Hi, our machine-builder customers keep asking for a small SCARA robot arm to bolt into their own cells for screwdriving and part placing. We'd make about 800 a year. They'd pay around €4,500 for the arm alone, so it has to cost us under €2,800 to build, without tooling that 800 a year can't pay back. It plugs into our existing drive cabinet, which takes 220 V and 1,550 W at most.

It needs 600 mm reach, 6 kg payload and at least 180 mm of lift. Speeds are 420°/s at the shoulder, 720°/s at the elbow, 1,100 mm/s for the lift and 2,000°/s for turning the tool. Shoulder travel should be at least ±110° and elbow ±125°. Grippers can have up to 0.1 kg m² about the tool axis. With 6 kg on, the tool shouldn't sag more than 0.3 mm. Tool face is ISO 9409-1-31.5-4-M5. Customers also want 15 signal wires, two 6 mm air lines and one 4 mm line out on the arm.

It bolts down with four M8 on a 175 mm square. The foot with its plugs has to fit 350 x 250 mm, nothing may go above 1.1 m at any position, and two people must be able to lift it in, so 25 kg at most. It works in dry, clean assembly halls. If power fails the load mustn't drop, and someone must be able to free it by hand. It has to know its position at switch-on without homing. If an axis runs away, even at full speed with 6 kg, it must be stopped before the castings hit each other. And the moving cables must be replaceable without unbolting the robot.

The designer's answer:

**What the brief asks of the joints**

Stretched out with 6 kg, I estimate the arm's inertia about the shoulder at 5 kg m² (the payload alone is 6 × 0.6² = 2.2) and about the elbow at 0.9 kg m². The lift carries 6 kg plus a 1.3 kg quill, so 7.3 × 9.81 = 72 N. These figures and the speeds settle the drives.

**Turning two long arms fast without play**

1. *Two arms, 325 and 275 mm.* Together they give the 600 mm.
2. *Strain wave reducers with crossed roller bearings at both arm joints.* A planetary gearbox with 3 arcminutes of play would leave 0.5 mm at 600 mm, too much for finding screw holes. The crossed roller bearing also takes the tilting load, so neither joint needs a second bearing.
3. *Shoulder: 400 W motor, 80:1.* 1.27 × 80 × 0.75 = 76 N m rated; the reducer limits the peak to 178 N m. That reaches full speed in about 0.2 s (7.3 rad/s ÷ 178/5). The motor turns at 5,600 rpm; 100:1 would ask 7,000.
4. *Elbow: 200 W motor, 50:1.* 0.64 × 50 × 0.75 = 24 N m rated, 72 N m peak, and full speed in about 0.16 s. The motor turns at 6,000 rpm.
5. *The elbow motor rides on the outer arm.* Driving the elbow by belt from the base would take 0.82 kg off the arm, but that is only 0.82 × 0.325² = 0.09 kg m² of the shoulder's 5. It isn't worth a belt through the inner arm.

**Lifting and turning one shaft**

6. *One Ø20 ball screw spline is the quill.* A separate screw beside a spline shaft would need a second shaft and a yoke between them. With the combined shaft, one nut lifts and both nuts together turn the tool, so the lift motor must follow the roll motor.
7. *Lift: 100 W motor, 32 to 48 teeth, 20 mm lead.* This gives 130 N rated against 72 N. At 1,100 mm/s the nut turns at 3,300 rpm; a 10 mm lead would need 6,600.
8. *Roll: 100 W motor and two belt stages of 20 to 72 teeth, 12.96:1.* One stage from 20 teeth would need a 259-tooth wheel, 247 mm across. Two stages give 3.7 N m rated and 11 N m peak, so a 0.1 kg m² gripper reaches full speed in about 0.3 s.
9. *Brakes on lift and roll.* With only the screw nut held, the load would wind the quill down through it. A button on the arm releases the brakes while the cabinet has power; in a power cut a battery box, supplied with the arm, is to do it.
10. *Battery-backed multi-turn encoders on all four motors*, so no homing. The cell sits on a board behind a hatch.

**Stiff arms at 800 a year**

11. *Inner arm: gravity die-cast A356, 44 mm high, 4.5 mm walls.* Milling it from solid would start from an 8.3 kg block (464 × 150 × 44 mm, without the stop lug), while the finished arm with its hub weighs about 3.3 kg. With the elbow bent, the payload twists this arm, so the ribs underneath run diagonally.
12. *Outer arm: gravity die-cast A356.* One casting holds the elbow drive, the belts and both nuts. Two ribs in its nose feed metal to the rim.
13. *Base: sand-cast A356.* One core forms the room for the shoulder motor and the rear opening. High-pressure dies for three large castings would not pay back at this volume.
14. *Arm to hub: four M6 on Ø100.* At 178 N m each carries 178/0.05/4 = 890 N by friction. That takes 890/0.15 = 5.9 kN of preload, about a third of what a class 12.9 M6 can give.

**Cables across two turning joints**

15. *One conduit arches over the top from base to elbow.* The motors stand on the joint axes, so a Ø29 mm loom through the joints would need hollow reducers and offset motors, against the cost aim. The conduit turns in a swivel. The loom is gripped at both ends and twists over its length, by 218° each way at most.
16. *The loom's motor and button leads plug into a bracket facing a 92 × 74 mm opening* in the base's back. Its encoder, signal, earth and air lines are reached through the same opening, so it can be changed with the robot bolted down.

**When an axis runs away**

17. *Shoulder:* a rubber pad on a cast lug meets steel bushes at 127°. It takes about 80 J, which is three quarters of full speed with the motor off, and less while it pushes.
18. *Elbow:* a urethane cap on a Ø12 steel pin meets the inner arm at 151°. The pin sits 36 mm deep, three diameters, so that a crash bends the pin and spares its boss.
19. *Lift:* urethane rings on the standing parts of both nuts leave 203 mm of travel.

**Making**

- Castings: milled at joints and seats, then painted.
- Cover: injection-moulded ABS V0, 2.5 mm wall. Side holes are drilled in a jig, which saves slides.
- Connector plate, bridge, leg, hatch, bottom plate, plug bracket: 2 mm 5052 sheet, lasered, with bends where needed; no tools of their own.
- Drive and idler plates: 4 mm steel, lasered and bent, slotted for belt tension.
- Large pulleys: turned from bar sold with its belt grooves.
- Shoulder flange and hub, idler housing, stop coupling, quill extension, bearing holder, bellows cap: turned aluminium. Bellows clamp: lasered steel. Idler shaft, spacer, washers, bushes and bearing nut: C45. Tool flange: stainless 303.
- Nut plate: milled 6061. Battery board: etched FR4.
- Bellows, stop pad, buffers: moulded.
- Bought: motors, reducers, ball screw spline, belts, small pulleys, bearings, seals, conduit, loom, connectors, and the release box's case, cells, converter, button and plug.

**Assembly and service**

1. Build the shoulder drive on its flange, lower it into the base, then add stops, hub and inner arm.
2. Build the outer arm on the bench: elbow drive, then spline nut and pulley.
3. Hang the long belt, lower the idler with the short belt already on it and loop the long belt onto its pinion, then add the nut plate with quill and lift belt. No belt gets round the quill afterwards.
4. Add both motors, looping on their belts, and tension them.
5. Join the arms; fit lift buffers, tool flange, coupling, extension and panel.
6. Fit the connector plate. Plug the loom into the arm, feed the cover, with its bellows attached, over its free end, then plug it in through the hatch.

**Check against the brief**

- Reach 600 mm: met.
- Speeds with 6 kg: the ratios give them if motors and reducers may run at 5,600 and 6,000 rpm, which their makers must confirm. Cycle times and motor heating are to be tested. The controller must slow the elbow near its ends.
- Lift 180 mm: met, 203 between the buffers.
- Travel ±110° and ±125°: met with the present stops, ±125° and ±142°; to be checked again with the longer ones. With the shoulder past 80°, the elbow is held to 130° on that side, or tool flange and foot, or cover and conduit, could meet.
- Gripper 0.1 kg m²: met on torque.
- Sag 0.3 mm: to be tested. I estimate 0.17 mm from the inner arm alone, with the elbow at 90°; the joints and the outer arm add to it, by amounts still to be worked out before release.
- Tool face, M8 square, wires and air lines: met.
- Foot with plugs: met, about 306 × 210 mm.
- Height 1.1 m: met by estimate. The conduit's crown is at about 904 mm with the arm forward and rises to some 960 mm at the shoulder's end of travel.
- Mass 25 kg: met. My budget is 19.5 kg; the pieces as sized add up to about 22.
- Supply: motors total 800 W rated, but at peak torque and full speed the shoulder alone draws 178 × 7.3/0.75 = 1,730 W. The cabinet must limit joint peaks to 1,550 W, which lengthens the shoulder's 0.2 s; to be tested.
- Load held: brakes provided, their holding to be tested. Hand release: not yet shown for a full power cut. The arm's button opens the brakes only while the cabinet still has its 24 V, so each arm comes with a hand-held release box for a full power cut. With the cabinet switched off, the box's plug takes the place of the cabinet's on the power connector, and its spring-return button feeds both brakes and nothing else. They take 2 × 0.3 × 24 = 14 W, which eight lithium AA cells give through a 24 V converter for over an hour. The box adds to the arm's cost, and the model doesn't show it; it must be drawn and tried first. Whoever presses either button must support the load first, or it falls. No homing: met.
- Runaway at full speed: missed. The elbow carries ½ × 0.9 × 12.6² = 71 J and its buffer takes about 15, so the castings can meet 3.5° further on. The shoulder pad is crushed above three quarters speed. Before any arm is delivered, both stops must get longer and meet earlier, using up travel beyond the brief's ±110° and ±125°, until they absorb the elbow's 71 J and the shoulder's ½ × 5 × 7.3² = 133 J, plus the motors' push. Their stroke and force have to be worked out, then crash-tested at full speed with 6 kg. The model still has the present, shorter stops. After an elbow crash, renew cap and pin and check the reducer. The lift brings ½ × 7.3 × 1.1² = 4.4 J, roughly as much again in its spinning nut, pulleys and rotor, and its motor's push; whether its rings stop all that within 6 mm, before the turning nut is struck, needs the same sums and crash test.
- Cable change while bolted down: met; the widest plug, 22 × 8 mm, passes the fittings' 30 mm bores.
- Cost: not costed. Stock motors, pulley bar, bent sheet and modest casting tools serve it, but €2,800 stays open until parts, release box and tooling are quoted.
- Other trade-offs: the lower quill is bare, which suits only clean halls, and shoulder and elbow have no brakes. In a power cut they coast unless the cabinet's drives brake them, which you would have to confirm.

design.py (build123d, millimetres) builds the pieces and their assembly, and ends with product, the parts list, where each made piece names the folder of its shop programs. Its other words: bodies: what moves as one, the first standing still; joins: how the copies of a body hold; joints: a tree, each at 0 in the pose drawn; stops: copies that meet at the end of a range; couples: gears, screws, belts and cables; cables: drawn only; order: each copy with the way it comes from, and how far; show: about six seconds of the product at work; stands: false if it is held, hung or bolted down; mounted: what a wall, door or bench holds; slings: cloth or cord fast to two bodies; yearly: how many are made in a year; spec: the ratings, loads, sizes and flows of such a product; drives: what moves each axis; tools: tool points with their payload; unit: two parts of one bought reducer or screw. Part 1 of 4:

FILE: design.py
import functools
import math

from build123d import *


# ---------------------------------------------------------------- axes
ARM1, ARM2 = 325, 275
J1_POSE, J2_POSE = 9, -68
J1_RANGE, J2_RANGE, J4_RANGE = 125, 142, 360
LIFT_UP, LIFT_DOWN = 85, 118
ARM1_Z, ARM2_Z, COVER_Z = 236, 282, 326  # undersides of inner arm, outer arm and cover
MARK_D, MARK_Z = 4, 6.5  # the drilled zero mark in the side of each arm, square to its joint
MARK_DEPTH, MARK_POINT = 3, 1.2

# ---------------------------------------------------------------- fasteners: ISO 261 pitches, ISO 273 holes
PITCH = {3: 0.5, 4: 0.7, 5: 0.8, 6: 1, 8: 1.25, 10: 1.5}
CORE = {3: 2.5, 4: 3.3, 5: 4.2, 6: 5, 8: 6.8, 10: 8.5}
CLEAR = {3: 3.4, 4: 4.5, 5: 5.5, 6: 6.6, 8: 9, 10: 11}
HEAD = {3: 5.5, 4: 7, 5: 8.5, 6: 10, 8: 13, 10: 16}
SINK = {3: 6.5, 4: 7.5, 5: 9.5, 6: 11, 8: 14, 10: 17.5}
CHIP_ROOM = 2  # pitches drilled under a blind thread
CLINCH_HOLE, STANDOFF_HOLE = 5.4, 4.2
LEAD_IN = 0.5
EDGE_BREAK = 0.4  # on the milled edges of castings that a hand meets
SLIP = 0.03  # play of spigots and seats
PRESS = 0.02  # a dowel's seat is reamed so much under its size
STRETCH = 0.025  # rubber and urethane are stretched or squeezed by this share to grip
KEY5, KEY3 = dict(w=5, length=18, depth=3, rise=2.3), dict(w=3, length=14, depth=1.8, rise=1.4)  # DIN 6885 A, with the depths of its ways in shaft and hub


def circle_of(d, count, start=0):
    return [(d / 2 * math.cos(a), d / 2 * math.sin(a)) for a in (math.radians(start + k * 360 / count) for k in range(count))]


def both_sides(*spots):
    return [(x, side * y) for x, y in spots for side in (1, -1)]


def shifted(spots, dx):
    return [(x + dx, y) for x, y in spots]


def tan(degrees):
    return math.tan(math.radians(degrees))


# ---------------------------------------------------------------- bought drives
SOCKET_H, SOCKET_Y, SOCKET_BACK, PLUG_W, PLUG_L, PLUG_H = 5, 6.5, 12, 12, 20, 11
# crimp plugs: columns and rows of poles, their pitch, and the column with the coding rib; no kind goes into the socket of another
MOTOR_POLES, BRAKED_POLES, ENCODER_POLES, BUTTON_POLES = (2, 2, 5, 0), (3, 2, 3.5, 0), (3, 3, 2.5, 0), (4, 1, 2.5, 0)
SLEEVE, CODING_RIB = 0.8, (1.2, 0.8)  # each pole has a sleeve of this share of the pitch
# 60 and 40 mm servo flanges
BIG = dict(side=60, flange=6, pilot=50, pilot_h=3, screw=5, holes=circle_of(70, 4, 45), shaft=14, out=30, journal=17, rotor=30,
           collar=4, key=KEY5, key_z=18, tap=(5, 10.5), poles=MOTOR_POLES)
SMALL = dict(side=40, flange=5, pilot=30, pilot_h=2.5, screw=4, holes=circle_of(46, 2, 45), shaft=8, out=25, journal=10, rotor=18,
             collar=5, key=KEY3, key_z=17, tap=(3, 8), poles=BRAKED_POLES)
J1_MOTOR_L, J2_MOTOR_L, SMALL_MOTOR_L, BRAKE_L, ENCODER_L = 84, 62, 68, 34, 24
# strain wave units of size 25 and 20
RED1 = dict(ratio=80, flange=107, holes=circle_of(96, 10), pilot=67, body=86, body_h=43, out=58, out_h=46, cup=62, cup_h=28, centre=20, screw=8, taps=circle_of(42, 8, 22.5), tap_l=12, oring=76)
RED2 = dict(ratio=50, flange=93, holes=circle_of(82, 8, 22.5), pilot=56, body=72, body_h=35, out=45, out_h=38, cup=50, cup_h=24, centre=14, screw=6, taps=circle_of(32, 8), tap_l=9, oring=64)
RED_FLANGE_T, RED_PILOT_H, RED_WEB = 10, 3, 16  # the web lies between motor and reducer
WAVE_HUB_D, WAVE_TOP, WAVE_ROOM_D = 26, 14.2, 44
WASHER_D, WASHER_T = 20, 3
CORD, GLAND_W, GLAND_DEPTH = 2, 2.7, 1.5  # ISO 3601 face groove
PILOT_CORD, PILOT_CHAMFER = 1, 1.4  # the O-ring round a motor's pilot, squeezed 18% in the chamfer of its seat
# ball screw spline 20 x 20
BALL_R, TRACK_R, SPLINE_TRACKS = 1.6, 10.6, circle_of(21.8, 3, 60)
QUILL_D, QUILL_BORE, QUILL_L, QUILL_Z, QUILL_LEAD, QUILL_PLAIN = 20, 14, 410, 123, 20, 20
CONE_SEATS, CONE_TIP, CONE_SCREW = (6, 393.5), (1.5, 8), (6, 12)  # a 90 degree seat in each end for an ISO 4027 screw; its tip's diameter and radius
NUT_BODY, NUT_FLANGE, NUT_FLANGE_T, NUT_RING_H, NUT_HOLES = 48, 64, 6, 30, circle_of(56, 6)
SCREW_NUT = dict(length=45, seat=39.5, out=10, taps=circle_of(31, 4, 45))
SPLINE_NUT = dict(length=59, seat=36, out=23, taps=circle_of(30, 4, 45))
NUT_TAP_L, NUT_SEAT_H = 8, 3

# ---------------------------------------------------------------- base
FOOT_X0, FOOT_X1, FOOT_Y, FOOT_T, FOOT_CORNER = -84, 194, 105, 17, 22
BASE_H, BASE_Y, BASE_BACK, BASE_DRAFT, BASE_FILLET = 210, 74, 175, 1, 5
BASE_FRONT, FACET_X, FACET_Y, FACET_R, SHOULDER_Z = -75, -33, 30, 28, 168
BACK_CHAMFER = 1.5  # under the connector plate's bend
BASE_WALL, DECK_T, ROOM_BACK = 4.5, 10, 170
NOTCH_X, NOTCH_Y, NOTCH_Z = 106, 48, 30  # opening in top and back
FOOT_SQUARE, FOOT_BOLT_X, FOOT_SECOND = 175, -53, 20
FOOT_BOLTS = both_sides((FOOT_BOLT_X, FOOT_SQUARE / 2), (FOOT_BOLT_X + FOOT_SQUARE, FOOT_SQUARE / 2))
FOOT_SPARES = both_sides((FOOT_BOLT_X + FOOT_SQUARE + FOOT_SECOND, FOOT_SQUARE / 2))
FOOT_HOLES = FOOT_BOLTS + FOOT_SPARES
FOOT_DOWELS, DOWEL_D = both_sides((-35, 92)), 6
SPOT_D, SPOT_DEPTH, FOOT_WASHER_T = 18, 2, 1.6
FOOT_BOLT_L = FOOT_T - SPOT_DEPTH + FOOT_WASHER_T  # M8 x 30, without the length that lies in the table
REBATE_X0, REBATE_X1, REBATE_Y, REBATE_R, REBATE_DEPTH = -76, 175, 80, 50, 4.5
BOTTOM_SCREWS, BOTTOM_TAP = both_sides((0, 74), (120, 74)), 8
SHEET_T, SHEET_R = 2, 2
PLATE_X0, PLATE_Y, PLATE_Z0 = 100, 67, 25
PLATE_TOP_SCREWS = both_sides((112, 58), (156, 58))
PLATE_BACK_SCREWS, BACK_TAP = [(side * 57, z) for z in (45, 105) for side in (1, -1)], 11
BASE_EARTH, PLATE_EARTH = [(134, -58)], (-35, 114)
CONDUIT_X, FITTING_THREAD, FITTING_IN = 138, 40, 12
POWER_AT, POWER_THREAD, POWER_D, POWER_L = (-20, 55), 32, 46, 42
SIGNAL_AT, SIGNAL_THREAD, SIGNAL_D, SIGNAL_L = (25, 55), 25, 36, 38
AIR_TUBES, AIR_THREAD = (6, 6, 4), {6: 14, 4: 12}
BASE_AIR = [(y, 92) for y in (-28, 0, 28)]
BASE_DSUB = (0, 112)
DSUB_SCREWS, DSUB_CUTOUT = 33.3, (27, 11)  # DA-15
BOARD_AT, BOARD_L, BOARD_W, BOARD_T, BOARD_STAND = (0, 162), 88, 56, 1.6, 8
HATCH_OPENING, HATCH, HATCH_SCREWS = (92, 74), (128, 84), [(57, 0), (-57, 0)]  # the board comes out on its hatch
BOARD_HOLES = both_sides((-40, 24), (40, 24))
BOARD_CELL, CELL_PEGS, CELL_PEG_D = (0, 13), (23.24, 6), 2.6  # Keystone 2460 holder
BOARD_ENCODERS, BOARD_SIGNAL, BOARD_PLUG_H = [(x, -22) for x in (-28.5, -10.5, 9.5, 27.5)], (0, -8), 1
BOARD_POLES = (6, 9, 8, 7)  # each encoder's header has its own length
# the bracket with the sockets for the loom's plugs, from the top of the base at the conduit fitting's axis
BRACKET_X, BRACKET_NECK, BRACKET_Y, BRACKET_SHOULDER, BRACKET_DROP = (28, -29), 36, 46, 14, 78
LEAD_Y, LEAD_ROWS = 33, (-34, -64)  # the sockets face the hatch on both sides of the loom, with a finger's room over and under each plug
LEAD_SOCKETS = {"Elbow": (LEAD_Y, LEAD_ROWS[1]), "Lift": (-LEAD_Y, LEAD_ROWS[1]), "Roll": (-LEAD_Y, LEAD_ROWS[0]), "Button": (LEAD_Y, LEAD_ROWS[0])}
LEAD_POLES = {**{axis: (3, 2, 4.2, code) for code, axis in enumerate(("Elbow", "Lift", "Roll"))}, "Button": BUTTON_POLES}
LEAD_SOCKET_L, LEAD_PLUG_L, LEAD_WALLS, LEAD_PLAY, LEAD_BARB, LATCH_W = 10, 16, (2.4, 2.6), 0.3, 0.6, 4
BRACKET_EARTH, LOOM_EARTH = (0, LEAD_ROWS[1]), (18, LEAD_ROWS[0])  # a stud for its own earth lead, and one for the loom's

# ---------------------------------------------------------------- end stops, met at 127 degrees of the shoulder and 151 of the elbow
STOP_R, STOP_ANGLE = 86, 23
BASE_STOPS = both_sides(circle_of(2 * STOP_R, 1, STOP_ANGLE)[0])
STOP_D, STOP_H = 24, 23
STOP_SPIGOT, STOP_SPIGOT_H, STOP_SINK = 16, 6, 10.5  # each steel bush stands in a seat, clamped by an M10 screw
STOP_BOSS_D, STOP_BOSS_H, STOP_RIB = 28, 14, 8  # under the base's top
LUG_W, LUG_DROP, LUG_CORNER, LUG_ROOT, LUG_TAP = 24, 19, 4, 2, 12  # the cast lug under the inner arm
PAD_W, PAD_ANGLE, PAD_DROP, PAD_FLOOR, PAD_SINK = 29, 22, 23.5, 2, 11  # its pad: 20 of 90 Shore A rubber on each side, which give 12 before the arm nears the conduit
BUFFER_X, BUFFER_D, BUFFER_L = 155, 22, 27
BUFFER_PIN, BUFFER_PIN_L, BUFFER_PIN_OUT = 12, 60, 24  # a headless pin, three diameters deep in its boss, so that a crash bends the pin and spares the boss
BUFFER_BOSS_D, BUFFER_RIB = 22, (24, 11)  # in the outer arm's trough
CUSHION_D, CUSHION_BORE, CUSHION_GRIP, CUSHION_STEP, CUSHION_H = (54, 48), 40.5, 5.5, 5, 12  # the lift's buffers, on the standing rings of both nuts

# ---------------------------------------------------------------- shoulder
FLANGE_D, FLANGE_T = 139, 14
FLANGE_SPIGOT, FLANGE_SPIGOT_H, FLANGE_LOWER, FLANGE_RECESS, FLANGE_SEAT = 116, 7, 110, 108, -2
FLANGE_SCREWS, FLANGE_SINK = circle_of(127, 8, 22.5), 5.5
HUB_D, HUB_T, HUB_SPIGOT, HUB_SPIGOT_H, HUB_SINK = 116, 14, 24, 4, 8.5
HUB_DOWEL, HUB_DOWEL_IN, HUB_DOWEL_L = circle_of(84, 1, 45), 7, 12
RED1_Z = BASE_H + FLANGE_SEAT
HUB_Z = RED1_Z + RED1["out_h"]

# ---------------------------------------------------------------- inner arm, from its underside
ARM1_T, ARM1_ROOT_R, ARM1_Y, ARM1_BLEND, ARM1_EDGE, ARM1_DRAFT = 44, 75, 63.5, 250, 2, 1
ARM1_SCREWS, ARM1_SINK = circle_of(100, 4), 6.5
ARM1_WALL, ARM1_RIB, POCKET_DRAFT, POCKET_R = 4.5, 3.5, 2, 5
ARM1_CROSSES, ARM1_RIB_ANGLE = (STOP_R, 216), 43  # diagonal ribs take the twist of the bent arm
HUB_ROOM_R, ARM1_BOSS_R, LUG_BOSS = 62, 68, 17
HUB_SEAT, HUB_SEAT_D, HUB_SEAT_DEPTH = HUB_Z + HUB_T - ARM1_Z, 118, 2
ELBOW_ROOM_R, ELBOW_WEB, ELBOW_SPOT_D, ELBOW_SPOT = 57, (8, 22), 46, 12  # the web is thick enough to feed the corners where its ring meets the walls

# ---------------------------------------------------------------- outer arm, from its underside
ELBOW_R, ELBOW_DRAFT = 64.5, 2
NOSE_R, NOSE_Z, NOSE_DRAFT, NOSE_EDGE = 58, -44, 4, 6
BEAM_Y, BAND_Y, BAND_Z, BEAM_DRAFT, BEAM_EDGE, BEAM_BLEND = 46.5, 54, 26, 2, 4, 6
LEDGE_Z, DECK_Z, LEDGE_BACK, LEDGE_PLAY = 45, 60, -58, 0.2
ARM2_WALL, NOSE_ROOM_R, NOSE_FLOOR, NOSE_SEAT, ELBOW_CHORD = 4.5, 50.5, -38, -26, -42
RED2_SEAT, RED2_ROOM_D, MOTOR2_PAD, NOSE_PAD_D, PAD_H = 12, 110, 64, 67, 2
FEED_RIB_D, FEED_WAY, FEED_ANGLE = 22, (16, 8), 65  # ribs across the floor and up both sides of the nose, which feed the rim from the pad
MOTOR2_SEAT = RED2_SEAT + RED_WEB
OUTPUT2_SEAT = ARM2_Z + RED2_SEAT - RED2["out_h"] - ARM1_Z
DECK_Y, DECK_TAP, MOTOR_TAP = 54.5, 9, 9.3
ARM2_EARTH = both_sides((14, 60.5))

# ---------------------------------------------------------------- belt drives of 3 mm pitch
BELT_PITCH, PITCH_LINE, BELT_BACK = 3, 0.38, 1.2
BELT_TOOTH, PULLEY_GROOVE = (0.85, 1.14, 10), (0.88, 1.2, 12)  # 3GT: the radius of the round, its depth, and the lean of the flanks
LIFT_TEETH, ROLL_TEETH = (32, 48), (20, 72)
LIFT_BELT = dict(length=312, z=47, width=10, teeth=LIFT_TEETH)
SHORT_BELT = dict(length=270, z=47, width=10, teeth=ROLL_TEETH)
LONG_BELT = dict(length=456, z=14, width=15, teeth=ROLL_TEETH)


def pitch_r(teeth):
    return teeth * BELT_PITCH / 2 / math.pi


def tip_d(teeth):
    return round(2 * (pitch_r(teeth) - PITCH_LINE), 2)


def centres(belt):
    small, large = map(pitch_r, belt["teeth"])
    free = belt["length"] - math.pi * (small + large)
    return round((free + math.sqrt(free**2 - 8 * (large - small) ** 2)) / 4, 1)


# From the elbow: roll motor, idler, lift motor, quill. Each belt goes round its own two pulleys only.
LIFT_X = ARM2 - centres(LIFT_BELT)
IDLER_X = ARM2 - centres(LONG_BELT)
ROLL_X = IDLER_X - centres(SHORT_BELT)
MOTOR_XS = (LIFT_X, ROLL_X)
DRIVE_L, DRIVE_Y, DRIVE_T, DRIVE_R, DRIVE_PLAY, SLOT_TRAVEL = 44, 60.5, 4, 4, 0.2, 5
DRIVE_SLOTS = [(-11, DECK_Y), (-11, -DECK_Y), (11, -DECK_Y)]
TAB_X, TAB_H, TAB_RELIEF, TENSION_Z, TENSION_L, PIN_AHEAD, PIN_L, PIN_IN = 10, 22, 4, 15, 16, 9, 28, 9
IDLER_PLATE_L, IDLER_SLOTS, IDLER_TAB_X = 68, [*both_sides((-24.5, DECK_Y)), (24.5, DECK_Y), (3, -DECK_Y)], 24
TABS = [(IDLER_X + IDLER_TAB_X, -DECK_Y), *[(x + TAB_X, DECK_Y) for x in MOTOR_XS]]  # on alternate sides, which leaves a driver room
MOTOR_Z = DECK_Z + DRIVE_T
PULLEY_RIM, PULLEY_FLANGE, PULLEY_HUB, PULLEY_SET_Z, END_PLAY = 2, 2.3, 18, -5, 0.2  # a hub stands END_PLAY beyond its shaft, so that the end screw clamps it
IDLER_FLANGE_D, IDLER_FLANGE_T, IDLER_BODY_D, IDLER_SPIGOT_H, IDLER_H, IDLER_BORE, IDLER_SCREWS = 58, 6, 38, 2, 63, 28, circle_of(48, 4, 45)  # the flange's M4 x 10 end flush under the plate
IDLER_BEARING = (15, 32, 9, 20.4)  # 6002: bore, outside, width, inner ring
IDLER_FIT, IDLER_FLOAT = IDLER_BEARING[1] - 0.01, IDLER_BEARING[1] + 0.02  # the lower bearing is fixed, N7; the upper one floats, H7
IDLER_SPRING = (25.5, 31.5, 2)  # under the floating ring, 3 high when free
IDLER_LOW, IDLER_TOP = MOTOR_Z - IDLER_SPIGOT_H, MOTOR_Z + IDLER_H
PINION_Z, PINION_L, PINION_BORE = LONG_BELT["z"] - PULLEY_RIM, LONG_BELT["width"] + 2 * PULLEY_RIM, 10
IDLER_COLLAR_D, IDLER_TAPS = 20, (12, 10.5)
IDLER_END_PLAY = 0.6  # the upper inner ring stands so far beyond the shaft, so that the end screw clamps both bearings at any width
IDLER_PULLEY_W, IDLER_HUB_D, IDLER_SET_Z = SHORT_BELT["width"] + 2 * PULLEY_RIM, 28, 9
IDLER_HUB_L = SHORT_BELT["z"] - PULLEY_RIM - PINION_Z - PINION_L
IDLER_WINDOWS, IDLER_WINDOW_D = circle_of(46, 6, 30), 13
IDLER_RELIEF = 1  # outside its hub the pulley's top face is set back, and runs 2 under the plate and the screws' tips
SPACER_L = IDLER_TOP - IDLER_LOW - 2 * IDLER_BEARING[2]
SPLINE_FACE = NOSE_SEAT + NUT_FLANGE_T + SPLINE_NUT["out"]
SPLINE_HUB_D, SPLINE_WEB, SPLINE_WELL, SPLINE_CUP, SPLINE_CUP_DEPTH, PULLEY_BORE = 46, 8, 40, 56, 13, 22
NUT_PLATE_X0, NUT_PLATE_X1, NUT_PLATE_R, NUT_PLATE_T, NUT_PLATE_SEAT, NUT_PLATE_HOLE = -51, 38, 61, 8, 6, 47
NUT_PLATE_SCREWS, NUT_PLATE_DOWELS = both_sides((-43, DECK_Y), (14, 53.7)), both_sides((-27, DECK_Y))
PLATE_DOWEL_D, PLATE_DOWEL_L, PLATE_DOWEL_IN = 5, 16, 9
SCREW_PULLEY_W, SCREW_PULLEY_T, SCREW_PULLEY_HUB, SCREW_PULLEY_SINK = 12, 17, 42, 9.5

# ---------------------------------------------------------------- cover, from the edge of its skirt
COVER_H, COVER_R, SKIRT_R, COVER_DRAFT, COVER_EDGE, CREASE_EDGE = 290, (67.5, 61), (71, 65), 0.7, 4, 3
CREASE_Z, CREASE_SLOPE = 60, 5.3
BELLOWS_Z, SLANT_X = 235, (231, 192)
TAPER_R, TAPER_SIDE, TAPER_DRAFT = 48, 14, 7
GROOVE_X, GROOVE_Y, GROOVE_Z, GROOVE_FLANK, GROOVE_BLEND = -62, 19, 18, 20, 9
COVER_WALL, QUILL_HOLE = 2.5, 50
COVER_CORNER = COVER_EDGE - COVER_WALL  # the hollow side of each bend in the wall
WINDOW_R, WINDOW_X, WINDOW_Y = 37, 180, 26
SKIRT_SCREWS_X, SKIRT_SCREW_Z, SKIRT_TAP = (87, 264), 8, 7
BACK_SCREWS = [(side * 13, z) for z in (27, 256) for side in (1, -1)]
TOP_SCREWS = both_sides((-33, 35), (160, 35))

# ---------------------------------------------------------------- bridge under the cover, from the deck
BRIDGE_H = COVER_Z + COVER_H - COVER_WALL - ARM2_Z - DECK_Z
DECK_IN_COVER = ARM2_Z + DECK_Z - COVER_Z
BRIDGE_X = GROOVE_X + COVER_WALL - (GROOVE_Z - DECK_IN_COVER) * tan(COVER_DRAFT)  # the back leg lies against the cover's groove
BRIDGE_Y, BRIDGE_TOE, BRIDGE_FEET, DRIVER_HOLE = 22, -41, both_sides((-47, 13)), 8
PANEL_X0, PANEL_X1, PANEL_Y, PANEL_CORNER = -41, 186, 42, 4
LEG_X, LEG_TOP_X, LEG_KNEE, LEG_TOE, LEG_TAB, LEG_Y, LEG_TOP_Y, LEG_WAIST = 207, 189, 160, 223, 166, 59, 24, (16, 150)
LEG_FEET, LEG_SCREWS = both_sides((216, DECK_Y - 1)), both_sides((174, 14))
LEG_WINDOW, LEG_WINDOW_Z = (30, 90), 70
BUTTON_AT, BUTTON_THREAD, PANEL_EARTH = (65, 0), 22, (20, 34)
ARM_AIR, ARM_DSUB = [(x, -10) for x in (98, 126, 154)], (122, 14)

# ---------------------------------------------------------------- quill
TOOL_D, TOOL_T, SLIT, CLAMP_SEAT = 48, 12, 1.5, 8
# the tool face is ISO 9409-1-31.5-4-M5: spigot 40, recess 20 H7, four M5 and a pin hole 5 H7
TOOL_SPIGOT, TOOL_SPIGOT_H, TOOL_BORE, TOOL_CIRCLE, TOOL_TAP, TOOL_PIN = 40, 4, QUILL_D + 0.02, 31.5, 8, (5, 6)
TOOL_TAPS, TOOL_PIN_AT, TOOL_H = circle_of(TOOL_CIRCLE, 4, 45), circle_of(TOOL_CIRCLE, 1, 180), TOOL_SPIGOT_H + TOOL_T
TOOL_CLAMP, TOOL_SCREW_Z = (19, 5, 4), TOOL_SPIGOT_H + CONE_SEATS[0]  # clamp screw: its offset, its seat and its size
COUPLING_D, COUPLING_L, COUPLING_RIM, COUPLING_SEAT, COUPLING_CLAMP, COUPLING_SCREWS_Z = 40, 55, (47, 4), 25, (14.5, 5, 4), (9, 19, 33, 47)
COUPLING_CONE_Z = CONE_SEATS[1] - QUILL_L + COUPLING_SEAT
CAP_D, CAP_T, CAP_Z = 74, 13, 848
CAP_BEARING = (17, 26, 5, 19.9)  # 6803
CAP_HOLE, CAP_SCREWS, CAP_SINK = 23.5, circle_of(39, 4, 45), 5
HOLDER_D, HOLDER_H, HOLDER_SPIGOT = 48, 12, 30
EXTENSION_BORE, EXTENSION_STEP, EXTENSION_RELIEF, EXTENSION_OUT, FINE_PITCH = 12, (19, 3), (15.4, 2), 8, 1
EXTENSION_SEAT, EXTENSION_IN = 18, 29  # its turned end in the coupling
EXTENSION_Z = QUILL_Z + QUILL_L - COUPLING_SEAT + COUPLING_L - EXTENSION_IN
EXTENSION_L = CAP_Z + EXTENSION_OUT - EXTENSION_Z
RING_NUT_D, RING_NUT_T, RING_NUT_FLATS, RING_NUT_FLAT_H, RING_NUT_COLLAR = 22.5, 7, 20.5, 3, (19.5, 1)
FOLD_R, FOLD_PITCH, FOLDS, FOLD_WALL, FOLD_BLUNT = (27, 37), 15, 19, 2, (0.6, 3.2)
BELLOWS_L = CAP_Z - COVER_Z - BELLOWS_Z
LIP_T, LIP_SQUEEZED, LIP_BOSS_D = 1.5, 1.3, 6.5  # the bellows' two flanges, and the bosses that limit the squeeze
CLAMP_R, CLAMP_T, CLAMP_GAP, CLAMP_SCREWS = (27.5, 38), 3, 0.25, circle_of(65, 4, 45)

# ---------------------------------------------------------------- conduit
CONDUIT_D, CONDUIT_ROOT, CONDUIT_WALL, RIB_PITCH, CONDUIT_CROWN = 42.5, 38.5, 0.8, 10.5, 883
FITTING_D, FITTING_H, SWIVEL_D, SWIVEL_H, FITTING_STOP = 66, 31, 70, 39, 18
RIB_W, FITTING_BARB = 6.3, 0.6  # the barb catches behind the first rib
BUNDLE_D, BRAID_T, LOOM_D, LOOM_END, TIE_W, LOOM_TURNS = 29, 0.5, 30, 10.5, 5, 3  # the fittings' open bores pass the plugs
BUSH_L, BUSH_SLIT = 20, 0.2
MOTOR_LEAD, ENCODER_LEAD, USER_LEAD, BUTTON_LEAD, EARTH_LEAD = (5, "orange plastic"), (4, "green plastic"), (7, "grey plastic"), (3, "black plastic"), (2.5, "yellow plastic")
AIR = [(d, "blue plastic") for d in AIR_TUBES]
# the loom's strands, and where they lie as they come down into the outer arm
STRANDS = {"button": BUTTON_LEAD, "Roll motor": MOTOR_LEAD, "Lift motor": MOTOR_LEAD, "Roll encoder": ENCODER_LEAD, "Lift encoder": ENCODER_LEAD, "air 3": AIR[2],
           "earth": EARTH_LEAD, "Elbow motor": MOTOR_LEAD, "Elbow encoder": ENCODER_LEAD, "air 1": AIR[0], "user": USER_LEAD, "air 2": AIR[1]}
LANES = dict(zip(STRANDS, [*circle_of(23, 10), (3.6, 0), (-3.6, 0)]))

UP = (Align.CENTER, Align.CENTER, Align.MIN)
DOWN = (Align.CENTER, Align.CENTER, Align.MAX)
CUT = Mode.SUBTRACT


# ================================================================ features
def above(z):
    return Plane.XY.offset(z)


def below(z):
    return Plane((0, 0, z), x_dir=(1, 0, 0), z_dir=(0, 0, -1))


def bore(spots, z, d, depth, plane=Plane.XY):
    """Holes from the level z; a positive depth goes down, a negative one up."""
    with Locations([plane.location * Pos(x, y, z) for x, y in spots]):
        Cylinder(d / 2, abs(depth), align=DOWN if depth > 0 else UP, mode=CUT)


def tapped(spots, z, size, depth, plane=Plane.XY):
    """Blind threads, with chip room under them."""
    bore(spots, z, size, depth, plane)
    bore(spots, z, CORE[size], depth + math.copysign(CHIP_ROOM * PITCH[size], depth), plane)


def seat(spots, z, d, depth, lead=LEAD_IN):
    """A fitting bore with its lead-in."""
    bore(spots, z, d, depth)
    with Locations([Pos(x, y, z) * Rot(180 if depth > 0 else 0, 0, 0) for x, y in spots]):
        Cone(d / 2 + lead, d / 2, lead, align=UP, mode=CUT)


def gland(z, oring, way):
    """The face groove of an O-ring."""
    with BuildSketch(above(z)) as groove:
        Circle((oring + CORD + GLAND_W) / 2)
        Circle((oring + CORD - GLAND_W) / 2, mode=CUT)
    extrude(groove.sketch, way * GLAND_DEPTH, mode=CUT)


def half_section(corners):
    """The sketch of a round piece from its corners (diameter, z), or (diameter, z, chamfer)."""
    with BuildSketch(Plane.XZ) as sketch:
        with BuildLine():
            Polyline([(d / 2, z) for d, z in chamfered(corners)], close=True)
        make_face()
    return sketch.sketch


def chamfered(corners):
    out = []
    for k, (d, z, *size) in enumerate(corners):
        for other in (corners[k - 1], corners[(k + 1) % len(corners)]) if size else ():
            share = size[0] / math.hypot((other[0] - d) / 2, other[1] - z)
            out.append((d + (other[0] - d) * share, z + (other[1] - z) * share))
        out += [] if size else [(d, z)]
    return out


def hull(r0, r1, length=ARM2):
    """The outline round two circles, the first on the origin."""
    s = (r0 - r1) / length
    c = math.sqrt(1 - s * s)
    with BuildSketch() as sketch:
        with BuildLine():
            ThreePointArc((r0 * s, r0 * c), (-r0, 0), (r0 * s, -r0 * c))
            Line((r0 * s, -r0 * c), (length + r1 * s, -r1 * c))
            ThreePointArc((length + r1 * s, -r1 * c), (length + r1, 0), (length + r1 * s, r1 * c))
            Line((length + r1 * s, r1 * c), (r0 * s, r0 * c))
        make_face()
    return sketch.sketch


def outline(corners):
    """A sketch from its corners (x, y), or (x, y, radius)."""
    with BuildSketch() as sketch:
        with BuildLine():
            Polyline([c[:2] for c in corners], close=True)
        make_face()
        for x, y, *radius in corners:
            if radius:
                fillet(sketch.vertices().sort_by_distance((x, y, 0))[0], radius[0])
    face = sketch.sketch.face()
    return face if face.normal_at().Z > 0 else -face


def symmetric(*corners):
    """An outline from the corners of its +y half, given toward -x."""
    return outline([*corners, *[(x, -y, *r) for x, y, *r in corners[::-1]]])


def strip(path, t, r):
    """The side view of bent sheet, whose thickness lies left of the path."""
    ways = [(Vector(b) - Vector(a)).normalized() for a, b in zip(path, path[1:])]
    lefts = [Vector(-w.Y, w.X) for w in ways]
    near, far = [path[0]], [tuple(Vector(path[0]) + lefts[0] * t)[:2]]
    for p, a, b in zip(path[1:], lefts, lefts[1:]):
        turns_left = a.cross(b).Z > 0
        near.append((*p, r + t * turns_left))
        far.append((*tuple(Vector(p) + (a + b) * (t / (1 + a.dot(b))))[:2], r + t * (not turns_left)))
    return Plane.XZ * outline([*near, path[-1], tuple(Vector(path[-1]) + lefts[-1] * t)[:2], *far[::-1]])


def edges_at(part, z):
    return part.edges().filter_by(lambda e: abs(e.bounding_box().min.Z - z) < 0.01 and abs(e.bounding_box().max.Z - z) < 0.01)


def tooth_corners(form):
    """The +y half of a round tooth that points to -x from x = 0: its root, the end of its flank, and its tip."""
    r, depth, lean = form
    flank = (r - depth - r * math.sin(math.radians(lean)), r * math.cos(math.radians(lean)))
    return (0.3, flank[1] + (0.3 - flank[0]) * tan(lean)), flank, (-depth, 0)


def round_tooth(form):
    root, flank, tip = tooth_corners(form)
    with BuildSketch() as tooth:
        with BuildLine():
            ThreePointArc(flank, tip, (flank[0], -flank[1]))
            Polyline((flank[0], -flank[1]), (root[0], -root[1]), root, flank)
        make_face()
    return tooth.sketch


def grooves(teeth):
    """The round grooves of a 3GT pulley."""
    with BuildSketch() as sketch:
        with PolarLocations(tip_d(teeth) / 2, teeth, 180 / teeth):
            add(round_tooth(PULLEY_GROOVE))
    return sketch.sketch


def mark_plane(r):
    """Where the zero mark stands on a joint's round of radius r; z points out."""
    return Plane((0, r, MARK_Z), x_dir=(1, 0, 0), z_dir=(0, 1, 0))


def zero_mark(plane):
    """A blind hole that ends in the drill's point."""
    bore([(0, 0)], 0, MARK_D, MARK_DEPTH, plane)
    with Locations(plane.location * Pos(0, 0, -MARK_DEPTH)):
        Cone(0, MARK_D / 2, MARK_POINT, align=DOWN, mode=CUT)


def key_plan(key):
    with BuildSketch() as plan:
        SlotOverall(key["length"], key["w"])
    return plan.sketch


def key_plane(shaft, key, z):
    """The floor of a keyway in the +x side of a shaft."""
    return Plane((shaft / 2 - key["depth"], 0, z), x_dir=(0, 0, 1), z_dir=(1, 0, 0))


def hub_keyway(shaft, key):
    Box(shaft / 2 + key["rise"], key["w"] + SLIP, 100, align=(Align.MIN, Align.CENTER, Align.CENTER), mode=CUT)


def clamp_slit(size, height, clamp, levels, cone_z):
    """The slit of a clamp collar, its screws across it, and the thread for the cone-point screw that sits in the quill."""
    with Locations((size / 4, 0, 0)):
        Box(size / 2, SLIT, height, align=UP, mode=CUT)
    offset, head, screw = clamp
    spots, across = [(offset, -z) for z in levels], Plane.XY.rotated((-90, 0, 0))
    with BuildSketch(across.offset(head)) as seats, Locations(shifted(spots, size / 2)):
        SlotCenterToCenter(size, CLAMP_SEAT)
    extrude(seats.sketch, size / 2, mode=CUT)
    bore(spots, head, CLEAR[screw], head, across)
    bore(spots, 0, screw, size / 2, across)
    bore([(0, -cone_z)], 0, CONE_SCREW[0], -size / 2, across)


# ================================================================ base
def base_wall(inset, back):
    """The plan of the base's inside at its floor: round in front, square behind."""
    y = BASE_Y - inset
    with BuildSketch() as sketch:
        with BuildLine():
            ThreePointArc((0, y), (-y, 0), (0, -y))
            Polyline((0, -y), (back, -y), (back, y), (0, y))
        make_face()
        fillet(sketch.vertices().group_by(Axis.X)[-1], BASE_FILLET + 2)
    return sketch.sketch


def back_x(z):
    return BASE_BACK + (BASE_H - z) * tan(BASE_DRAFT)


def base_skin(stock=0):
    with BuildPart() as skin:
        facets = symmetric((back_x(FOOT_T), BASE_Y, BASE_FILLET + 2), (FACET_X, BASE_Y, FACET_R), (BASE_FRONT, FACET_Y, FACET_R))
        extrude(above(FOOT_T) * facets, BASE_H + stock - FOOT_T, taper=BASE_DRAFT)
        collar = lambda z: 2 * (BASE_Y - (z - FOOT_T) * tan(BASE_DRAFT))
        shoulder = half_section([(collar(SHOULDER_Z), SHOULDER_Z), (collar(SHOULDER_Z) + 24, SHOULDER_Z - 20), (collar(SHOULDER_Z) + 24, BASE_H + 5), (collar(BASE_H + 5), BASE_H + 5)])
        revolve(Rot(0, 0, 90) * shoulder, Axis.Z, 180, mode=CUT)
        foot = symmetric((FOOT_X1, FOOT_Y - FOOT_CORNER, 5), (FOOT_X1 - FOOT_CORNER, FOOT_Y, 5), (FOOT_X0 + FOOT_CORNER, FOOT_Y, 5), (FOOT_X0, FOOT_Y - FOOT_CORNER, 5))
        extrude(foot, FOOT_T, taper=POCKET_DRAFT)
        top = skin.faces().filter_by(Plane.XY).filter_by_position(Axis.Z, FOOT_T - 0.1, FOOT_T + 0.1)[0]
        fillet(top.inner_wires()[0].edges(), BASE_FILLET)
        top = skin.faces().filter_by(Plane.XY).filter_by_position(Axis.Z, FOOT_T - 0.1, FOOT_T + 0.1)[0]
        fillet(top.outer_wire().edges(), 1.5)
    return skin.part


def base_room(floor=0):
    """The cored inside, with its opening for the connector plate."""
    with BuildPart() as room:
        low = FOOT_T - floor
        extrude(above(floor) * base_wall(BASE_WALL - low * tan(BASE_DRAFT), ROOM_BACK + low * tan(BASE_DRAFT)), BASE_H - DECK_T - floor, taper=BASE_DRAFT)
        fillet(edges_at(room, BASE_H - DECK_T), 3)
        with BuildSketch(below(BASE_H - DECK_T)) as bosses:
            with Locations(BASE_STOPS):
                Circle(STOP_BOSS_D / 2)
            with Locations((BASE_STOPS[0][0], 0)):
                Rectangle(STOP_RIB, 2 * BASE_Y)
            fillet(bosses.vertices().filter_by(lambda v: abs(v.Y) < BASE_Y - 1 and abs(v.X - BASE_STOPS[0][0]) < STOP_RIB), 3)
        extrude(amount=STOP_BOSS_H, taper=POCKET_DRAFT, mode=CUT)
        extrude(above(NOTCH_Z) * symmetric((FOOT_X1, NOTCH_Y), (NOTCH_X, NOTCH_Y, 10)), BASE_H + 10 - NOTCH_Z)
    return room.part


BACK_FACE = Plane((back_x(0), 0, 0), x_dir=(0, 1, 0), z_dir=(1, 0, tan(BASE_DRAFT)))
BACK_TAPS = [*PLATE_BACK_SCREWS, *[(BOARD_AT[0] + y, BOARD_AT[1] + z) for y, z in HATCH_SCREWS]]


def make_base():
    with BuildPart() as base:
        add(base_skin())
        add(base_room(), mode=CUT)
        edge = outline([(BASE_BACK + BACK_CHAMFER, BASE_H), (BASE_BACK - BACK_CHAMFER, BASE_H), (BASE_BACK + BACK_CHAMFER, BASE_H - 2 * BACK_CHAMFER)])
        extrude(Plane.XZ * edge, FOOT_Y, both=True, mode=CUT)
        extrude(bottom_outline(0), REBATE_DEPTH, mode=CUT)
        tapped(BOTTOM_SCREWS, REBATE_DEPTH, 4, -BOTTOM_TAP)
        bore(FOOT_HOLES, 0, CLEAR[8], -FOOT_T)
        bore(FOOT_BOLTS, FOOT_T - SPOT_DEPTH, SPOT_D, -BASE_FILLET - SPOT_DEPTH)
        bore(FOOT_DOWELS, 0, DOWEL_D, -FOOT_T)
        seat([(0, 0)], BASE_H, FLANGE_SPIGOT, DECK_T + 1)
        bore(FLANGE_SCREWS, BASE_H, 5, DECK_T + 5)
        seat(BASE_STOPS, BASE_H, STOP_SPIGOT, STOP_SPIGOT_H + 0.5)
        bore(BASE_STOPS, BASE_H, 10, DECK_T + STOP_BOSS_H)
        bore([*PLATE_TOP_SCREWS, *BASE_EARTH], BASE_H, 4, DECK_T + 1)
        bore(BACK_TAPS, 0, 4, BACK_TAP, BACK_FACE)
    return base.part


def bottom_outline(play):
    return symmetric((REBATE_X1 - play, REBATE_Y - play, 12), (REBATE_X0 + play, REBATE_Y - play, REBATE_R))


def make_bottom_plate():
    with BuildPart() as plate:
        extrude(bottom_outline(0.5), SHEET_T)
        bore(BOTTOM_SCREWS, 0, CLEAR[4], -SHEET_T)
    return plate.part


def dsub_screws(at):
    return [(at[0] + side * DSUB_SCREWS / 2, at[1]) for side in (1, -1)]


PLATE_PATH = [(PLATE_X0 - BASE_BACK, 0), (0, 0), (back_x(PLATE_Z0) - BASE_BACK, PLATE_Z0 - BASE_H)]
PLATE_BACK = Plane(Pos(-BASE_BACK, 0, -BASE_H) * BACK_FACE.location)
PLATE_WINDOWS = [(BASE_DSUB, DSUB_CUTOUT), (BOARD_AT, HATCH_OPENING)]
PLATE_BACK_HOLES = [(BACK_TAPS, CLEAR[4]), ([POWER_AT], POWER_THREAD + 0.5), ([SIGNAL_AT], SIGNAL_THREAD + 0.5), *[([at], AIR_THREAD[d] + 0.3) for at, d in zip(BASE_AIR, AIR_TUBES)]]
PLATE_TOP_HOLES = [(PLATE_TOP_SCREWS, CLEAR[4]), ([(CONDUIT_X, 0)], FITTING_THREAD + 0.5)]


def make_connector_plate():
    """Its origin is the inside of its bend."""
    with BuildPart() as plate:
        extrude(strip(PLATE_PATH, SHEET_T, SHEET_R), PLATE_Y, both=True)
        for spots, d in PLATE_TOP_HOLES:
            bore(shifted(spots, -BASE_BACK), 0, d, -SHEET_T)
        for spots, d in [*PLATE_BACK_HOLES, ([PLATE_EARTH], 4), (dsub_screws(BASE_DSUB), CLEAR[3])]:
            bore(spots, 0, d, -SHEET_T, PLATE_BACK)
        with BuildSketch(PLATE_BACK):
            for middle, size in PLATE_WINDOWS:
                with Locations(middle):
                    RectangleRounded(*size, 2)
        extrude(amount=SHEET_T, mode=CUT)
    return plate.part


BRACKET_PATH = [(BRACKET_X[0], 0), (BRACKET_X[1] - SHEET_T, 0), (BRACKET_X[1] - SHEET_T, -BRACKET_DROP)]
BRACKET_FACE = Plane.YZ.offset(BRACKET_X[1])
BRACKET_SIDE = [(BRACKET_Y, -BRACKET_DROP, 4), (BRACKET_Y, -BRACKET_SHOULDER, 4), (BRACKET_NECK, -BRACKET_SHOULDER, 3)]


def lead_housing(poles, more=0):
    """Width and height of a lead's socket."""
    columns, rows, pitch, _ = poles
    return columns * pitch + LEAD_WALLS[0] + more, rows * pitch + LEAD_WALLS[1] + more


def make_plug_bracket():
    """It hangs under the conduit fitting's locknut. The loom's leads stay behind it and the power connector's in front, so that none passes an edge."""
    with BuildPart() as bracket:
        extrude(strip(BRACKET_PATH, SHEET_T, SHEET_R), BRACKET_Y, both=True)
        half = [*BRACKET_SIDE, (BRACKET_NECK, 0)]
        extrude(Plane.YZ * outline([*half, *[(-y, *rest) for y, *rest in half[::-1]]]), BRACKET_DROP, both=True, mode=Mode.INTERSECT)
        bore([(0, 0)], 0, FITTING_THREAD + 0.5, SHEET_T)
        bore([BRACKET_EARTH, LOOM_EARTH], 0, 4, SHEET_T, BRACKET_FACE)
        with BuildSketch(BRACKET_FACE):
            for name, spot in LEAD_SOCKETS.items():
                with Locations(spot):
                    Rectangle(*lead_housing(LEAD_POLES[name], LEAD_PLAY))
        extrude(amount=-SHEET_T, mode=CUT)
    return bracket.part


def hatch_plan():
    with BuildSketch() as plan:
        RectangleRounded(*HATCH, 5)
        with Locations(HATCH_SCREWS):
            Circle(CLEAR[4] / 2, mode=CUT)
    return plan.sketch


def make_battery_hatch():
    with BuildPart() as hatch:
        extrude(hatch_plan(), SHEET_T)
        bore(BOARD_HOLES, 0, STANDOFF_HOLE, -SHEET_T)
    return hatch.part


def make_battery_board():
    with BuildPart() as board:
        with BuildSketch():
            Rectangle(BOARD_L, BOARD_W)
        extrude(amount=BOARD_T)
        bore(BOARD_HOLES, 0, 3.2, -BOARD_T)
        bore([(BOARD_CELL[0] + side * CELL_PEGS[0], BOARD_CELL[1] - side * CELL_PEGS[1]) for side in (1, -1)], 0, CELL_PEG_D, -BOARD_T)
    return board.part


# ================================================================ end stops
STOP_SECTION = [
    (CLEAR[10], -STOP_SPIGOT_H), (STOP_SPIGOT - 2 * SLIP, -STOP_SPIGOT_H, LEAD_IN), (STOP_SPIGOT - 2 * SLIP, 0), (STOP_D, 0, 0.3), (STOP_D, STOP_H, 1),
    (SINK[10], STOP_H, 0.3), (SINK[10], STOP_H - STOP_SINK), (CLEAR[10], STOP_H - STOP_SINK)]


def make_stop_bush():
    with BuildPart() as bush:
        revolve(half_section(STOP_SECTION))
    return bush.part


def lug_plan(more=0):
    with BuildSketch() as plan:
        with Locations((STOP_R, 0)):
            RectangleRounded(LUG_W + 2 * more, LUG_W + 2 * more, LUG_CORNER + more)
    return plan.sketch


def make_stop_pad():
    """A ring sector about the shoulder's axis, pushed over the inner arm's lug."""
    with BuildPart() as pad:
        with BuildSketch() as plan:
            Circle(STOP_R + PAD_W / 2)
            Circle(STOP_R - PAD_W / 2, mode=CUT)
            add(outline([(0, 0), *both_sides((2 * STOP_R, -2 * STOP_R * tan(PAD_ANGLE)))]), mode=Mode.INTERSECT)
            fillet(plan.vertices().filter_by(lambda v: abs(v.Y) > 1), 2)
        extrude(amount=PAD_DROP)
        extrude(lug_plan(), LUG_DROP, mode=CUT)
        extrude(lug_plan(LUG_ROOT - 0.5), LUG_ROOT, taper=36, mode=CUT)
        bore([(STOP_R, 0)], PAD_DROP, CLEAR[5], PAD_DROP)
        bore([(STOP_R, 0)], PAD_DROP, PAD_SINK, PAD_DROP - LUG_DROP - PAD_FLOOR)
    return pad.part


def make_buffer():
    """A cap on its pin."""
    hole = BUFFER_PIN * (1 - STRETCH)
    with BuildPart() as buffer:
        revolve(half_section([(hole, 0, LEAD_IN), (BUFFER_D, 0), (BUFFER_D, BUFFER_L, 1.5), (0, BUFFER_L), (0, BUFFER_PIN_OUT), (hole, BUFFER_PIN_OUT)]))
    return buffer.part


def make_lift_buffer():
    """It stands 6 beyond the end of the turning nut, and gives 4 under the quill at full speed."""
    hole, (wide, narrow) = NUT_BODY * (1 - STRETCH), CUSHION_D
    with BuildPart() as buffer:
        revolve(half_section([(hole, 0, LEAD_IN), (wide, 0), (wide, CUSHION_GRIP + CUSHION_STEP), (narrow, CUSHION_GRIP + CUSHION_STEP + 3), (narrow, CUSHION_GRIP + CUSHION_H, LEAD_IN),
                              (CUSHION_BORE, CUSHION_GRIP + CUSHION_H), (CUSHION_BORE, CUSHION_GRIP), (hole, CUSHION_GRIP)]))
    return buffer.part


# ================================================================ shoulder
MOTOR1_SEAT = FLANGE_SEAT - RED_WEB
FLANGE_SECTION = [
    (BIG["pilot"] + SLIP, MOTOR1_SEAT, PILOT_CHAMFER), (FLANGE_LOWER, MOTOR1_SEAT, 1), (FLANGE_LOWER, -FLANGE_SPIGOT_H), (FLANGE_SPIGOT - 2 * SLIP, -FLANGE_SPIGOT_H, 1),
    (FLANGE_SPIGOT - 2 * SLIP, 0), (FLANGE_D, 0, LEAD_IN), (FLANGE_D, FLANGE_T, 1), (FLANGE_RECESS, FLANGE_T, 1), (FLANGE_RECESS, FLANGE_SEAT),
    (RED1["pilot"] + SLIP, FLANGE_SEAT, LEAD_IN), (RED1["pilot"] + SLIP, FLANGE_SEAT - RED_PILOT_H - 0.5), (WAVE_ROOM_D, FLANGE_SEAT - RED_PILOT_H - 0.5),
    (WAVE_ROOM_D, MOTOR1_SEAT + BIG["pilot_h"] + 0.5), (BIG["pilot"] + SLIP, MOTOR1_SEAT + BIG["pilot_h"] + 0.5)]


def make_shoulder_flange():
    with BuildPart() as flange:
        revolve(half_section(FLANGE_SECTION))
        gland(FLANGE_SEAT, RED1["oring"], -1)
        bore(RED1["holes"], FLANGE_SEAT, 5, RED_WEB)
        tapped(BIG["holes"], MOTOR1_SEAT, 5, -MOTOR_TAP)
        bore(FLANGE_SCREWS, FLANGE_T, CLEAR[5], FLANGE_T)
        bore(FLANGE_SCREWS, FLANGE_T, SINK[5], FLANGE_SINK)
    return flange.part


HUB_SECTION = [
    (0, -HUB_SPIGOT_H), (RED1["centre"] - SLIP, -HUB_SPIGOT_H, LEAD_IN), (RED1["centre"] - SLIP, 0), (HUB_D, 0, 1), (HUB_D, HUB_T, 1),
    (HUB_SPIGOT - SLIP, HUB_T), (HUB_SPIGOT - SLIP, HUB_T + HUB_SPIGOT_H, LEAD_IN), (0, HUB_T + HUB_SPIGOT_H)]


def make_shoulder_hub():
    with BuildPart() as hub:
        revolve(half_section(HUB_SECTION))
        bore(RED1["taps"], HUB_T, CLEAR[8], HUB_T)
        bore(RED1["taps"], HUB_T, SINK[8], HUB_SINK)
        bore(ARM1_SCREWS, HUB_T, 6, HUB_T)
        bore(HUB_DOWEL, HUB_T, DOWEL_D - PRESS, HUB_T)
    return hub.part


WASHER_SECTION = [(CLEAR[5], 0), (WASHER_D, 0, 0.3), (WASHER_D, WASHER_T, 0.3), (CLEAR[5], WASHER_T)]

def make_wave_washer():
    with BuildPart() as washer:
        revolve(half_section(WASHER_SECTION))
    return washer.part


# ================================================================ inner arm
def inner_arm_plan():
    with BuildSketch() as plan:
        Circle(ARM1_ROOT_R)
        with Locations((ARM1 / 2, 0)):
            SlotCenterToCenter(ARM1, 2 * ARM1_Y)
        fillet(plan.vertices().filter_by_position(Axis.X, 10, ARM1_ROOT_R), ARM1_BLEND)
    return plan.sketch


def inner_arm_pockets():
    """What lies between the walls, the two joints' rings, the lug's boss and the diagonal ribs."""
    with BuildSketch() as pockets:
        with Locations((ARM1 / 2, 0)):
            Rectangle(ARM1, 2 * (ARM1_Y - ARM1_WALL))
        with Locations([Pos(x, 0) * Rot(0, 0, side * ARM1_RIB_ANGLE) for x in ARM1_CROSSES for side in (1, -1)]):
            Rectangle(ARM1, ARM1_RIB, mode=CUT)
        Circle(ARM1_BOSS_R, mode=CUT)
        with Locations((ARM1, 0)):
            Circle(ELBOW_ROOM_R + ARM1_WALL + 1, mode=CUT)
        RectangleRounded(2 * (STOP_R + LUG_BOSS), 2 * LUG_BOSS, LUG_BOSS / 2, mode=CUT)
    rounded = []
    for face in pockets.faces().filter_by(lambda f: f.area > 10 * POCKET_R**2 * math.pi):
        rounded.append(Face(face.outer_wire().offset_2d(-POCKET_R).offset_2d(POCKET_R)))
    return rounded


def inner_arm_casting(stock=0):
    """With stock on the faces that are milled."""
    with BuildPart() as arm:
        extrude(inner_arm_plan(), ARM1_T, taper=ARM1_DRAFT)
        fillet(edges_at(arm, ARM1_T), ARM1_EDGE)
        if stock:
            extrude(below(0) * inner_arm_plan(), stock, taper=ARM1_DRAFT)
        extrude(lug_plan(stock + LUG_ROOT * bool(stock)), -LUG_DROP - stock, taper=POCKET_DRAFT if stock else 0)
        if not stock:
            fillet(edges_at(arm, 0).filter_by(lambda e: (e.center() - Vector(STOP_R, 0)).length < LUG_W), LUG_ROOT)
        for pocket in inner_arm_pockets():
            room = extrude(pocket, ARM1_T - ARM1_WALL, dir=(0, 0, 1), taper=POCKET_DRAFT, mode=Mode.PRIVATE)
            add(room.fillet(3, edges_at(room, ARM1_T - ARM1_WALL)), mode=CUT)
            if stock:
                extrude(pocket, stock, dir=(0, 0, -1), taper=-POCKET_DRAFT, mode=CUT)
        for x, r, mouth, floor in ((0, HUB_ROOM_R, 0, HUB_SEAT - HUB_SEAT_DEPTH), (ARM1, ELBOW_ROOM_R, 0, ELBOW_WEB[0]), (ARM1, ELBOW_ROOM_R, ARM1_T, ELBOW_WEB[1])):
            way, lean = math.copysign(1, floor - mouth), 2 * tan(POCKET_DRAFT)
            room = half_section([(0, mouth - way * 5), (2 * r + 5 * lean, mouth - way * 5), (2 * r - abs(floor - mouth) * lean, floor, 1.5), (0, floor)])
            revolve(Pos(x, 0, 0) * room, Axis((x, 0, 0), (0, 0, 1)), mode=CUT)
    return arm.part


ARM1_MARK = mark_plane(ARM1_ROOT_R)


def make_inner_arm():
    with BuildPart() as arm:
        add(inner_arm_casting())
        bore([(0, 0)], 0, HUB_SEAT_D, -HUB_SEAT)
        seat([(0, 0)], HUB_SEAT, HUB_SPIGOT, -HUB_SPIGOT_H - 1)
        bore(HUB_DOWEL, HUB_SEAT, DOWEL_D + SLIP, -7)
        bore(ARM1_SCREWS, ARM1_T, CLEAR[6], ARM1_T - HUB_SEAT)
        bore(ARM1_SCREWS, ARM1_T, SINK[6], ARM1_SINK)
        tapped([(STOP_R, 0)], -LUG_DROP, 5, -LUG_TAP)
        seat([(ARM1, 0)], ELBOW_WEB[1], RED2["out"] + SLIP, ELBOW_WEB[1] - OUTPUT2_SEAT)
        bore([(ARM1, 0)], 0, ELBOW_SPOT_D, -ELBOW_SPOT)
        bore(shifted(RED2["taps"], ARM1), 0, CLEAR[6], -ARM1_T)
        zero_mark(ARM1_MARK)
    return arm.part


# ================================================================ outer arm
def cover_inside(z):
    """The skirt's inner radii at elbow and nose, at a level of the cover."""
    return [r - COVER_WALL - z * tan(COVER_DRAFT) for r in SKIRT_R]


LEDGE_R = [round(r - LEDGE_PLAY, 1) for r in cover_inside(DECK_IN_COVER)]
FLANK = math.degrees(math.asin((SKIRT_R[0] - SKIRT_R[1]) / ARM2))


def ledge_plan(stock=0):
    with BuildSketch() as plan:
        add(hull(LEDGE_R[0] + stock, LEDGE_R[1] + stock))
        with Locations((LEDGE_BACK - stock, 0)):
            Rectangle(ARM2, ARM2, align=(Align.MAX, Align.CENTER), mode=CUT)
        fillet(plan.vertices().group_by(Axis.X)[0], 10)
    return plan.sketch


def skirt_screw_planes(r, z):
    """Where the skirt's screws stand on a flank of radius r at the elbow; z points out."""
    s, c = math.sin(math.radians(FLANK)), math.cos(math.radians(FLANK))
    return [Plane((x, side * (r - x * s) / c, z), x_dir=(c, -side * s, 0), z_dir=(s, side * c, 0)) for x in SKIRT_SCREWS_X for side in (1, -1)]


def beam_section(y, bottom):
    """y is its half width at its rounded lower edge."""
    top = y + (LEDGE_Z - bottom) * tan(BEAM_DRAFT)
    return Plane.YZ * outline([(-top, LEDGE_Z), (-y, bottom, BEAM_EDGE), (y, bottom, BEAM_EDGE), (top, LEDGE_Z)])


def outer_arm_skin(stock=0):
    with BuildPart() as skin:
        with Locations((ARM2, 0, NOSE_Z)):
            Cone(NOSE_R - (LEDGE_Z - NOSE_Z) * tan(NOSE_DRAFT), NOSE_R, LEDGE_Z - NOSE_Z, align=UP)
        fillet(edges_at(skin, NOSE_Z), NOSE_EDGE)
        Cone(ELBOW_R - LEDGE_Z * tan(ELBOW_DRAFT), ELBOW_R, LEDGE_Z, align=UP, rotation=(0, 0, 180))
        extrude(beam_section(BEAM_Y - BAND_Z * tan(BEAM_DRAFT), 0), ARM2)
        for x in (ARM2 - NOSE_R / 2, ELBOW_R / 2):
            fillet([skin.edges().sort_by_distance((x, side * BEAM_Y, BAND_Z))[0] for side in (1, -1)], BEAM_BLEND)
        extrude(beam_section(BAND_Y - (LEDGE_Z - BAND_Z) * tan(BEAM_DRAFT), BAND_Z), ARM2)
        extrude(above(LEDGE_Z) * ledge_plan(stock), DECK_Z + stock - LEDGE_Z, taper=BEAM_DRAFT / 2 if stock else 0)
    return skin.part


BUFFER_BOSS_TOP = BUFFER_PIN_L - BUFFER_PIN_OUT


def nose_room(top):
    """The well for the spline nut, with its two feeding ribs."""
    depth, lean = top - NOSE_FLOOR, tan(POCKET_DRAFT)
    r = NOSE_ROOM_R - (DECK_Z - NOSE_FLOOR) * lean
    ribs = [Pos(ARM2, 0) * Rot(0, 0, side * FEED_ANGLE) * Pos(NOSE_ROOM_R, 0) for side in (1, -1)]
    with BuildPart() as room:
        with Locations((ARM2, 0, NOSE_FLOOR)):
            Cone(r, r + depth * lean, depth, align=UP, rotation=(0, 0, 180))
        with Locations((0, 0, NOSE_FLOOR)), Locations(ribs):
            Cone(FEED_RIB_D / 2, FEED_RIB_D / 2 - depth * lean, depth, align=UP, mode=CUT)
        fillet(room.edges().filter_by(lambda e: e.center().X > ARM2 and e.bounding_box().size.Z > depth / 2), POCKET_R)
        fillet(room.faces().sort_by(Axis.Z)[0].edges(), 3)
        with BuildSketch(above(NOSE_FLOOR)), Locations(ribs):
            Rectangle(NOSE_ROOM_R, FEED_WAY[0])
        extrude(amount=FEED_WAY[1], taper=2 * POCKET_DRAFT, mode=CUT)
    return room.part


def outer_arm_room(stock=0):
    top, elbow_floor, nose_floor = DECK_Z + 5, MOTOR2_SEAT - PAD_H, NOSE_FLOOR
    lean = lambda h: h * tan(POCKET_DRAFT)
    with BuildPart() as room:
        with Locations((0, 0, elbow_floor)):
            Cone(ELBOW_ROOM_R - lean(DECK_Z - elbow_floor), ELBOW_ROOM_R + lean(top - DECK_Z), top - elbow_floor, align=UP)
        split(bisect_by=Plane((ELBOW_CHORD, 0, DECK_Z), z_dir=(1, 0, tan(POCKET_DRAFT))))
        fillet(room.edges().filter_by_position(Axis.Z, elbow_floor - 1, top - 1), 3)
        add(nose_room(top))
        wide, narrow, step = BAND_Y - ARM2_WALL, BEAM_Y - ARM2_WALL, BAND_Z + ARM2_WALL
        extrude(Plane.YZ * outline([(-wide - lean(top - DECK_Z), top), (-wide + lean(DECK_Z - step), step, 3), (wide - lean(DECK_Z - step), step, 3), (wide + lean(top - DECK_Z), top)]), ARM2)
        trough = extrude(below(step) * symmetric((ARM2, narrow, 6), (ELBOW_R, narrow, 12)), step - ARM2_WALL, taper=POCKET_DRAFT, mode=Mode.PRIVATE)
        add(trough.fillet(3, edges_at(trough, ARM2_WALL)))
        with BuildSketch(above(elbow_floor)):
            RectangleRounded(MOTOR2_PAD, MOTOR2_PAD, 8)
        extrude(amount=PAD_H + stock, taper=2 * POCKET_DRAFT, mode=CUT)
        with Locations((ARM2, 0, nose_floor)):
            Cone(NOSE_PAD_D / 2 + lean(NOSE_SEAT - nose_floor), NOSE_PAD_D / 2 - lean(stock), NOSE_SEAT + stock - nose_floor, align=UP, mode=CUT)
        rib, high = BUFFER_RIB[0] / 2, BUFFER_RIB[1]
        extrude(Pos(BUFFER_X, 0, 0) * (Plane.XZ * outline([(-rib - high, 0), (rib + high, 0), (rib, high, 3), (-rib, high, 3)])), BAND_Y, both=True, mode=CUT)
        with Locations((BUFFER_X, 0, 0)):
            Cone(BUFFER_BOSS_D / 2 + lean(BUFFER_BOSS_TOP), BUFFER_BOSS_D / 2, BUFFER_BOSS_TOP, align=UP, mode=CUT)
    return room.part
